**Kick-off: six-way vacuum cross, nominal bore 250**

Research groups who build coating and surface-analysis rigs need a six-way cross: a hollow fitting with six ports on three square axes, used as a small high-vacuum chamber. It stands on its bottom port over a pump or valve and carries an instrument on top. Windows, gauges and blanks go on the sides. We expect to build 40 a year.

**Ports**
- Top: CF250 to ISO 3669. Outside 305 mm, 26 mm thick, 32 holes of 8.4 mm on a 284 mm circle straddling the cross's axes, copper gasket 2 mm thick.
- Four sides and bottom: ISO-K 250 to ISO 1609. Outside 290 mm, 12 mm thick, centring recess 261 mm, claw groove 275 to 285 mm in the back.
- M8 x 65 bolts must go into the top port from behind, with the side ports in use.

**Targets**
- Fits inside a 560 mm cube, at no more than 30 kg bare.
- Air conductance from bottom to top, in molecular flow: at least 1,800 l/s.
- Carries a 90 kg instrument on the top port while under vacuum.
- Collapse pressure at least four times atmospheric.
- Works at 1e-7 mbar after a bake at 150 °C, the limit of the users' elastomer seals.
- Helium leak below 2e-9 mbar l/s, with any leak traceable from outside.
- Ports square within 0.5 degree, opposite ports in line within 1 mm.
- Process deposits can be wiped off the inside by hand, with no sharp edges inside where the arms meet.

Users supply all seals, clamps and bolts.

**Our shop**
We make vacuum fittings by welding and machining. Our press has one straight stroke, and we own no collar-pulling machine. The small lathe has no face-grooving tool.

**Design reasoning**

The port standards settle the six faces. What is left to me is the shell between them, how the flanges sit on it, and how everything ends up square after a lot of welding.

I start with the loads. Atmosphere presses on the shell from outside and on whatever closes each port. Over the 261 mm ISO recess that is 0.101 N/mm² x 53,500 mm² = 5.4 kN, and over the CF port's 267.5 mm sealing line it is 5.7 kN. The instrument adds 0.9 kN on the vertical axis. These are small forces for steel, so I expect collapse and welding to set the wall, not strength.

**Bore, wall and reach**

Conductance sets the bore. With 254 mm tube of 3 mm wall the bore is 248 mm. Treating the vertical run as a plain pipe 506 mm long, with its entrance loss, gives 12.1 x 24.8³ / (50.6 + 33.1) = 2,200 l/s. The next nominal size down, with a bore near 198 mm, gives about 1,200 l/s and fails.

Collapse sets the wall. For a long tube the pressure is 2E/(1 − ν²) x (t/D)³. With E at 185 GPa, for a hot shell during the bake, 3 mm on a mean diameter of 251 mm gives 6.9 bar. A 2 mm wall gives 2.0 bar. Short arms with stiff ends stand more than this formula says, but I can't work out the junctions by hand, so I ask for the factor of four on the plain formula. Hoop stress at 3 mm is only 0.1 x 127 / 3 = 4 MPa.

The top port's bolts set the shortest arm. An M8 x 65 bolt with its 8 mm head needs 73 mm behind the flange. The neighbouring tube wall is 127 mm from the centre and the flange is 26 mm thick, so the top face can't be nearer than 226 mm. I put it at 256 mm. That leaves 103 mm behind the flange, 30 mm more than the bolt, for fingers and a spanner. The ISO-K faces go at 250 mm.

The material is 304L throughout. Its low carbon keeps the welds corrosion resistant, and a knife edge cut in it is harder than the copper it must bite.

**The corner where six arms meet**

The obvious rival to a tube shell is a solid block bored on three axes. The CF face makes it a 305 mm cube. After the three bores it still holds about 5.7 million mm³ of steel, or 45 kg, against a limit of 30 kg.

Tubes cut to saddles and welded directly together need no forming tools. But the seams then follow the intersections and come together at eight points, and leave sharp edges standing into the chamber. That breaks the wiping requirement and puts the welds where the shell is most stressed.

So I want formed collars with rounded roots and plain ring seams beyond them. The usual way is to pull four collars out of one through tube. We have no puller, and our press can't free a one-piece body with collars standing out on four sides.

Cutting that body across the middle of its run solves it. Each half is a length of tube whose inner end is notched into four fingers and flared into four half collars in one stroke. The half collars are open towards the middle, so the tool withdraws along the tube. The two halves are alike. They meet in four short seams of about 19 mm, one between each pair of neighbouring collars.

The root radius is 8 mm outside and 11 mm inside, which keeps the nominal wall even. The outside blend ends 127 + 8 = 135 mm from the centre, so I face the collars at 137 mm and each ring seam sits on straight wall. I estimate that flaring thins the collar crowns to about 2.6 mm.

The two run arms are part of the body halves. The other four arms are lengthened by stubs of the same tube, sawn and faced square. Each runs from 137 to 243 mm, so it is 106 mm long. The top flange places its face 13 mm beyond the tube end and the ISO-K flanges place theirs 7 mm beyond. Letting the top port stand 6 mm further out keeps all four stubs the same.

**Seams that can't hide a leak**

Each ring and flange weld is continuous on the vacuum side and only tacked outside. A full weld on both sides would close a pocket between them, which would bleed gas into the chamber and hide a leak from the helium probe. Each stub has a 0.5 mm edge break round its inner end, interrupted by four 9 degree lands on the diagonals for the tacks. The short seams between the halves are welded right through and dressed flush, because they cross the surface that gets wiped.

**Getting the faces square**

Bought tube varies by ±0.4 mm on diameter, too much to centre a flange. I cut a 253 mm spigot on all six tube ends after the arms are welded, so these cuts, not the welds before them, fix length, squareness and alignment. The flange sockets are 253.2 mm. With both held to ±0.05 mm the play is 0.1 to 0.3 mm, and a flange's socket sits at most 0.15 mm off centre. The spigot is 5.5 mm long in a 5 mm socket, so the tube seats on its end.

The ISO-K flanges are turned from rings. The claw groove is milled, since our small lathe can't groove a face. The socket stops 7 mm from the face and the recess is 4.5 mm deep, which leaves a 2.5 mm lip to weld to a 2.5 mm spigot, so both edges melt together.

The CF flange is turned and drilled with 0.4 mm left on its face. The face, recess and knife edge are cut after welding, because the knife tip must be within 0.03 mm of its depth and weld shrinkage could use that up. I keep the flange fixed. A rotatable one would clock to any angle, while this one clocks in steps of 11.25 degrees.

**Building it**

The tube, the ring blanks and the 308L filler for the four short seams are bought. The order is:

1. Flare the halves, weld the four short seams and face the collars.
2. Weld on the stubs, opposite arms in turn to balance shrinkage.
3. Cut the six ends.
4. Push on and weld the five ISO-K flanges, then the CF flange.
5. Turn the CF seat, then wash and test.

**Check against the brief**

- Port sizes and bolt pattern: met, to the sizes given for both standards: 305 x 26 mm with 32 holes of 8.4 mm on 284 mm, and 290 x 12 mm with a 261 mm recess and a 275 to 285 mm claw groove.
- Envelope: met, 500 x 500 x 506 mm.
- Mass: met, about 25 kg. The stubs come to 7.9 kg, the body halves 6.5, the ISO-K flanges 6.4 and the CF flange 4.4.
- Bolts from behind: met, 103 mm against 73 mm.
- Conductance: met on the plain-pipe estimate. The formula gives 2,200 l/s but reads about a tenth high for so short a pipe, which leaves about 2,000. If the side arms scattered the gas fully at the centre, two pipes of about 130 mm in series, each passing 0.66 of the bore's 5,600 l/s, would still give 1,850.
- Top load: the thinnest tube section, at the top spigot, carries atmosphere and instrument at 6,600 N / 1,970 mm² = 3.4 MPa. The junctions see far more. I estimate 65 MPa there with a thinned wall, against a yield of 170 MPa cold and about 130 MPa at the 150 °C bake. To be tested.
- Collapse: the plain arms reach 6.9 bar, and the same formula at 2.6 mm gives 4.5 bar. It doesn't describe the junctions, so this is to be tested.
- Working pressure after the bake, and helium leak: to be tested. I set the leak limit at 1e-9 mbar l/s.
- Leaks traceable from outside: met, since helium can reach every weld between the outside tacks.
- Squareness and alignment: to be tested, to limits of 0.25 degree and 0.5 mm.
- Wiping: met. Every junction is rounded to 11 mm inside, and a hand can enter at any port.

Some weak spots come with these choices. The notch shape and the thinning of the flare have to be proved on the first article. The forming tools serve only 80 pressings a year, and I haven't costed them. Each short seam runs into a ring weld at both ends, which makes eight weld crossings to watch for leaks. The ISO-K faces aren't recut after welding, so their flatness limit of 0.15 mm depends on the welder.

design.py (build123d, millimetres) builds the pieces and their assembly, and ends with product, the parts list, where each made piece names the folder of its shop programs. Its other words: bodies: what moves as one, the first standing still; joins: how the copies of a body hold; joints: a tree, each at 0 in the pose drawn; order: each copy with the way it comes from, and how far; carries: the load of its use; yearly: how many are made in a year; spec: the ratings, loads, sizes and flows of such a product; fills: oil, gas, sand, potting or vacuum in a vessel, not drawn; tolerances: datums, sizes and fits that matter, by piece.

FILE: design.py
from math import isclose, radians, tan

from build123d import *


STEEL = "stainless steel 304L"
EDGE_BREAK = 0.5

# Tubes; lengths count from the centre of the cross
TUBE_D = 254
TUBE_BAND = [-0.4, 0.4]  # bought annealed and sized
WALL = 3
BORE_D = TUBE_D - 2 * WALL
PORT_LENGTH = 250  # to an ISO-K face
COLLAR_LENGTH = 137  # to a ring seam
BLEND_R = 8  # root of the collars, outside
TACKS, TACK_ANGLE = 4, 9  # they bridge each ring seam on the diagonals
SEAM_ANGLE = 360 / TACKS - TACK_ANGLE
SPIGOT_D = TUBE_D - 1  # the six tube ends are cut round to this
SOCKET_D, SOCKET_DEPTH = SPIGOT_D + 0.2, 5  # centres each flange on its spigot
SPIGOT_LENGTH = SOCKET_DEPTH + 0.5  # so that the tube seats on its end

# ISO-K 250 flange (ISO 1609)
ISO_D, ISO_T = 290, 12
RECESS_D, RECESS_DEPTH = 261, 4.5  # takes the lip of the centring ring
RECESS_BAND = [0, 0.2]  # never under size
CLAW_IN_D, CLAW_OUT_D, CLAW_DEPTH = 275, 285, 2  # groove for the clamps, in the back
RIM_GROOVE_R = 2.5  # for the wire ring that retains a bolt ring
ISO_SHOULDER = ISO_T - SOCKET_DEPTH  # face to tube end; leaves a weld lip as thin as the spigot

# CF250 flange (ISO 3669)
CF_D, CF_T = 305, 26
BOLT_CIRCLE, BOLT_HOLE_D, BOLTS = 284, 8.4, 32
FIRST_BOLT = 180 / BOLTS  # the holes straddle the axes
HOLE_BREAK = 0.3
GASKET_D, FLOOR_DEPTH = 273.1, 1.2  # recess for the copper gasket
KNIFE_D, KNIFE_DEPTH, KNIFE_ANGLE = 267.5, 0.65, 20
KNIFE_LAND, SEAT_CORNER_R = 0.1, 0.2  # the tip's depth is gauged on its land
KNIFE_IN_D, KNIFE_OUT_D = KNIFE_D - KNIFE_LAND, KNIFE_D + KNIFE_LAND
FLANK_DEPTH = KNIFE_DEPTH + (GASKET_D - KNIFE_OUT_D) / 2 * tan(radians(KNIFE_ANGLE))
LEAK_W, LEAK_DEPTH = 2.5, 1.4  # two grooves lead test helium, or a pick, under the tightened gasket
LINE_W, LINE_DEPTH = 0.7, 0.5  # round the rim
CF_SHOULDER = 13  # face to tube end
MOUTH_D, MOUTH_DEPTH = TUBE_D + 1.5, CF_T - CF_SHOULDER - SOCKET_DEPTH  # clears the uncut tube behind the socket

ISO_SOCKET = [(SOCKET_D, SOCKET_DEPTH)]
CF_SOCKET = [(MOUTH_D, MOUTH_DEPTH), (SOCKET_D, MOUTH_DEPTH + SOCKET_DEPTH)]
TUBE_END = PORT_LENGTH - ISO_SHOULDER
STUB_LENGTH = TUBE_END - COLLAR_LENGTH
CF_PORT_LENGTH = TUBE_END + CF_SHOULDER

# Gasket seat of the CF flange as (radius, z), from the face inward
KNIFE_EDGE = [(GASKET_D / 2, 0), (GASKET_D / 2, -FLANK_DEPTH), (KNIFE_OUT_D / 2, -KNIFE_DEPTH),
              (KNIFE_IN_D / 2, -KNIFE_DEPTH), (KNIFE_IN_D / 2, -FLOOR_DEPTH), (BORE_D / 2, -FLOOR_DEPTH)]
BELOW = (Align.CENTER, Align.CENTER, Align.MAX)


def half_cross(diameter, blend, run=TUBE_END, collar=COLLAR_LENGTH):
    """One skin of the body from its middle outward: the run along z, the collars along x and y."""
    with BuildPart() as cross:
        Cylinder(diameter / 2, 2 * collar, rotation=(0, 90, 0))
        Cylinder(diameter / 2, 2 * collar, rotation=(90, 0, 0))
        Cylinder(diameter / 2, 2 * run)
        fillet(cross.edges().filter_by(GeomType.ELLIPSE), blend)
        split(bisect_by=Plane.XY)
    return cross.part


def make_body_half():
    """Half the length of the through tube, its inner end flared into four half collars."""
    # The wall is drawn even, though flaring thins it to about 2.6 at the crown of each collar
    with BuildPart() as half:
        add(half_cross(TUBE_D, BLEND_R, TUBE_END - SPIGOT_LENGTH))
        with Locations((0, 0, TUBE_END)):
            Cylinder(SPIGOT_D / 2, SPIGOT_LENGTH, align=BELOW)
        add(half_cross(BORE_D, BLEND_R + WALL), mode=Mode.SUBTRACT)
    return half.part


def make_stub():
    """Lengthens a collar; its edge break marks the ring seam between the tacks, and its spigot carries the flange."""
    with BuildPart() as stub:
        for diameter, length in ((TUBE_D, STUB_LENGTH - SPIGOT_LENGTH), (SPIGOT_D, STUB_LENGTH)):
            with BuildSketch():
                Circle(diameter / 2)
                Circle(BORE_D / 2, mode=Mode.SUBTRACT)
            extrude(amount=length)
        with BuildSketch(*[Plane.XZ.rotated((0, 0, 360 * k / TACKS - SEAM_ANGLE / 2)) for k in range(TACKS)]):
            with Locations((TUBE_D / 2 + EDGE_BREAK, 0)):
                RegularPolygon(2 * EDGE_BREAK, 4)
        revolve(revolution_arc=SEAM_ANGLE, mode=Mode.SUBTRACT)
    return stub.part


def circles(flange, diameter):
    """The circular edges of that size, from the back to the face."""
    return flange.edges().filter_by(GeomType.CIRCLE).filter_by(lambda e: isclose(2 * e.radius, diameter)).sort_by(Axis.Z)


def weld_ring(diameter, thickness, *counterbores):
    """A flange with its face on z = 0, and counterbores (diameter, depth) for the tube in its back."""
    with BuildPart() as ring:
        Cylinder(diameter / 2, thickness, align=BELOW)
        chamfer(ring.edges().filter_by(GeomType.CIRCLE), EDGE_BREAK)
        with Locations(Plane((0, 0, -thickness), z_dir=(0, 0, -1))):
            for d, depth in counterbores:
                CounterBoreHole(BORE_D / 2, d / 2, depth)
                chamfer(circles(ring, d)[0], EDGE_BREAK)
    return ring.part


def make_iso_flange():
    with BuildPart() as flange:
        add(weld_ring(ISO_D, ISO_T, *ISO_SOCKET))
        Cylinder(RECESS_D / 2, RECESS_DEPTH, align=BELOW, mode=Mode.SUBTRACT)
        chamfer([circles(flange, RECESS_D)[-1], circles(flange, BORE_D)[-1]], EDGE_BREAK)
        with BuildSketch(Plane.XY.offset(-ISO_T)):
            Circle(CLAW_OUT_D / 2)
            Circle(CLAW_IN_D / 2, mode=Mode.SUBTRACT)
        extrude(amount=CLAW_DEPTH, mode=Mode.SUBTRACT)
        with Locations((0, 0, -ISO_T / 2)):
            Torus(ISO_D / 2, RIM_GROOVE_R, mode=Mode.SUBTRACT)
    return flange.part


def make_cf_flange():
    with BuildPart() as flange:
        add(weld_ring(CF_D, CF_T, *CF_SOCKET))
        with BuildSketch(Plane.XZ) as section:
            Polygon((BORE_D / 2, 0), *KNIFE_EDGE[::-1], align=None)
            fillet(section.vertices().sort_by(Axis.Y)[0], SEAT_CORNER_R)
            with Locations((CF_D / 2, -CF_T / 2)):
                Rectangle(2 * LINE_DEPTH, LINE_W)
        revolve(mode=Mode.SUBTRACT)
        chamfer(circles(flange, BORE_D)[-1], EDGE_BREAK)
        with Locations(Plane.XY, -Plane.XY.offset(-CF_T)), PolarLocations(BOLT_CIRCLE / 2, BOLTS, FIRST_BOLT):
            CounterSinkHole(BOLT_HOLE_D / 2, BOLT_HOLE_D / 2 + HOLE_BREAK, counter_sink_angle=90)
        with BuildSketch():
            with PolarLocations((GASKET_D + CF_D) / 4, 2):
                SlotCenterToCenter((CF_D - GASKET_D) / 2, LEAK_W)
        extrude(amount=-LEAK_DEPTH, mode=Mode.SUBTRACT)
    return flange.part


CENTRE = Vector(0, 0, PORT_LENGTH)
FRONT, BACK, DOWN, UP, RIGHT, LEFT = (0, -1, 0), (0, 1, 0), (0, 0, -1), (0, 0, 1), (1, 0, 0), (-1, 0, 0)
RUN_WAYS = [LEFT, RIGHT]
STUB_WAYS = [FRONT, BACK, DOWN, UP]
ISO_WAYS = [FRONT, BACK, DOWN, RIGHT, LEFT]


def on_arm(way, length):
    return Plane(CENTRE + Vector(way) * length, z_dir=way).location


if __name__ == "__main__":
    body_half, stub, iso_flange, cf_flange = make_body_half(), make_stub(), make_iso_flange(), make_cf_flange()
    assembly = Compound(children=[
        *[on_arm(way, 0) * body_half for way in RUN_WAYS],  # Body half
        *[on_arm(way, COLLAR_LENGTH) * stub for way in STUB_WAYS],  # Stub
        *[on_arm(way, PORT_LENGTH) * iso_flange for way in ISO_WAYS],  # ISO flange
        on_arm(UP, CF_PORT_LENGTH) * Rot(0, 0, 90) * cf_flange,  # CF flange-1
    ])

HALVES = ["Body half-1", "Body half-2"]
STUBS = [f"Stub-{n}" for n in range(1, len(STUB_WAYS) + 1)]
ISO_FLANGES = [f"ISO flange-{n}" for n in range(1, len(ISO_WAYS) + 1)]
FLANGES, FLANGE_WAYS = [*ISO_FLANGES, "CF flange-1"], [*ISO_WAYS, UP]
ARMS = dict(zip(RUN_WAYS + STUB_WAYS, HALVES + STUBS))
EDGE_R = (BORE_D + SPIGOT_D) / 4  # middle of a weld edge
RUN_SPIGOT, STUB_SPIGOT = ([SPIGOT_D / 2, 0, end - SOCKET_DEPTH / 2] for end in (TUBE_END, STUB_LENGTH))
RECESS_WALL, ISO_LAND = [RECESS_D / 2, 0, -RECESS_DEPTH / 2], [(ISO_D + RECESS_D) / 4, 0, 0]
GASKET_WALL, CF_FACE = [0, GASKET_D / 2, -KNIFE_DEPTH], [0, BOLT_CIRCLE / 2, 0]
KNIFE_TIP, KNIFE_WALL = [0, KNIFE_D / 2, -KNIFE_DEPTH], [0, KNIFE_IN_D / 2, -(KNIFE_DEPTH + FLOOR_DEPTH) / 2]
CLOSE = [-0.05, 0.05]
SERVICE_C = [-20, 150]  # set by the fluoroelastomer rings of the ISO-K joints

product = {
    "name": "Six-way vacuum cross DN250, five ISO-K ports and one CF port",
    "yearly": 40,
    "pieces": {
        "Body half": {"folder": "body_half", "material": STEEL, "finish": "satin stainless steel"},
        "Stub": {"folder": "stub", "material": STEEL, "finish": "satin stainless steel"},
        "ISO flange": {"folder": "iso_flange", "material": STEEL, "finish": "stainless steel"},
        "CF flange": {"folder": "cf_flange", "material": STEEL, "finish": "stainless steel"},
    },
    "bodies": {"cross": [*HALVES, *STUBS, *FLANGES]},
    # TIG under argon, tacked over expanding plugs that hold the collars round and line up the bores. The halves: right through,
    # with 308L filler in a gap of 0.5 that shrinks shut, dressed flush. The stubs: butt welds from inside, fused as far as the edge break.
    # The flanges: centred by the spigots, fused inside without filler, and only tacked outside.
    # Beads and the tube mill's seams aren't drawn, and the tacks on the ring seams are drawn flush
    "joins": [[*HALVES, "weld"],
              *[[name, half, "weld"] for name in STUBS for half in HALVES],
              *[[name, ARMS[way], "weld"] for name, way in zip(FLANGES, FLANGE_WAYS)]],
    "joints": [],
    # Each stage is welded, then machined: the halves and their collars, the stubs and the six spigots, the flanges and the knife edge
    "order": [{"put": HALVES[:1]}, {"put": HALVES[1:], "from": RIGHT, "travel": 60},
              *[{"put": [name], "from": way, "travel": 60} for name, way in zip(STUBS + FLANGES, STUB_WAYS + FLANGE_WAYS)]],
    "carries": [{"on": ["CF flange-1"], "newtons": 1000}],  # a source or pump of about 100 kg bolted on top
    # The vacuum fills the whole cross, once the user's seals and mates close its ports
    "fills": [{"in": HALVES[0], "of": "vacuum", "litres": 51}],
    "tolerances": {
        "Body half": {"general": "ISO 2768-cL", "datums": [[EDGE_R, 0, TUBE_END], RUN_SPIGOT],
                      "features": [{"at": RUN_SPIGOT, "size": CLOSE}, {"at": [TUBE_D / 2, 0, TUBE_END - STUB_LENGTH / 2], "size": TUBE_BAND},
                                   *[{"at": rim.position + (0, 0, EDGE_R), "place": 0.1} for rim in PolarLocations(COLLAR_LENGTH, 4)]]},
        "Stub": {"general": "ISO 2768-cL", "datums": [[EDGE_R, 0, STUB_LENGTH], STUB_SPIGOT],
                 "features": [{"at": STUB_SPIGOT, "size": CLOSE}, {"at": [TUBE_D / 2, 0, STUB_LENGTH / 2], "size": TUBE_BAND},
                              {"at": [EDGE_R, 0, 0], "place": 0.5}]},
        "ISO flange": {"general": "ISO 2768-mK", "datums": [ISO_LAND, RECESS_WALL],
                       "features": [{"at": RECESS_WALL, "size": RECESS_BAND},
                                    {"at": ISO_LAND, "place": 0.05, "ra": 0.8},
                                    {"at": [SOCKET_D / 2, 0, -ISO_SHOULDER - SOCKET_DEPTH / 2], "size": CLOSE, "position": 0.1},
                                    {"at": [EDGE_R, 0, -ISO_SHOULDER], "place": 0.1}]},
        "CF flange": {"general": "ISO 2768-mK", "datums": [CF_FACE, GASKET_WALL],
                      "features": [{"at": CF_FACE, "place": 0.03},
                                   {"at": KNIFE_TIP, "place": 0.03, "ra": 0.4},  # the flank likewise, with a circular lay
                                   {"at": KNIFE_WALL, "size": CLOSE, "position": 0.05},
                                   {"at": GASKET_WALL, "size": CLOSE, "ra": 0.8},
                                   {"at": [SOCKET_D / 2, 0, -CF_SHOULDER - SOCKET_DEPTH / 2], "size": CLOSE, "position": 0.1},
                                   *[{"at": hole.position - (0, 0, CF_T / 2), "d": BOLT_HOLE_D, "size": "H12", "position": 0.2}
                                     for hole in PolarLocations(BOLT_CIRCLE / 2, BOLTS, FIRST_BOLT)]]},
    },
    "spec": {
        "mates": [*[[name, "ISO-K250 flange", on_arm(way, PORT_LENGTH).position, way] for name, way in zip(ISO_FLANGES, ISO_WAYS)],
                  ["CF flange-1", "CF250 flange", on_arm(UP, CF_PORT_LENGTH).position, UP]],
        "vacuum": [*HALVES, *STUBS, *FLANGES],
        "mbar": 1e-8,  # baked, with the user's copper gasket and fluoroelastomer rings
        "bake_c": 150,
        # Every finished cross is measured, then blanked off and tested with helium, to these limits
        "acceptance": {"centre_to_face": [-0.5, 0.5], "square_deg": 0.25, "opposite_ports_in_line": 0.5, "iso_faces_flat": 0.15,
                       "helium_mbar_l_s": 1e-9},
        "range_c": SERVICE_C,
        "celsius": SERVICE_C,
        "flows": [{"of": "vacuum", "bar": -1, "in": on_arm(way, TUBE_END).position, "out": on_arm(way, -TUBE_END).position, "bore": BORE_D - 1}
                  for way in (UP, FRONT, RIGHT)],
        "loads": [{"in": name, "bar": -1} for name in HALVES + STUBS],
        "size": [2 * PORT_LENGTH, 2 * PORT_LENGTH, PORT_LENGTH + CF_PORT_LENGTH],
        "grams": 25000,
    },
}
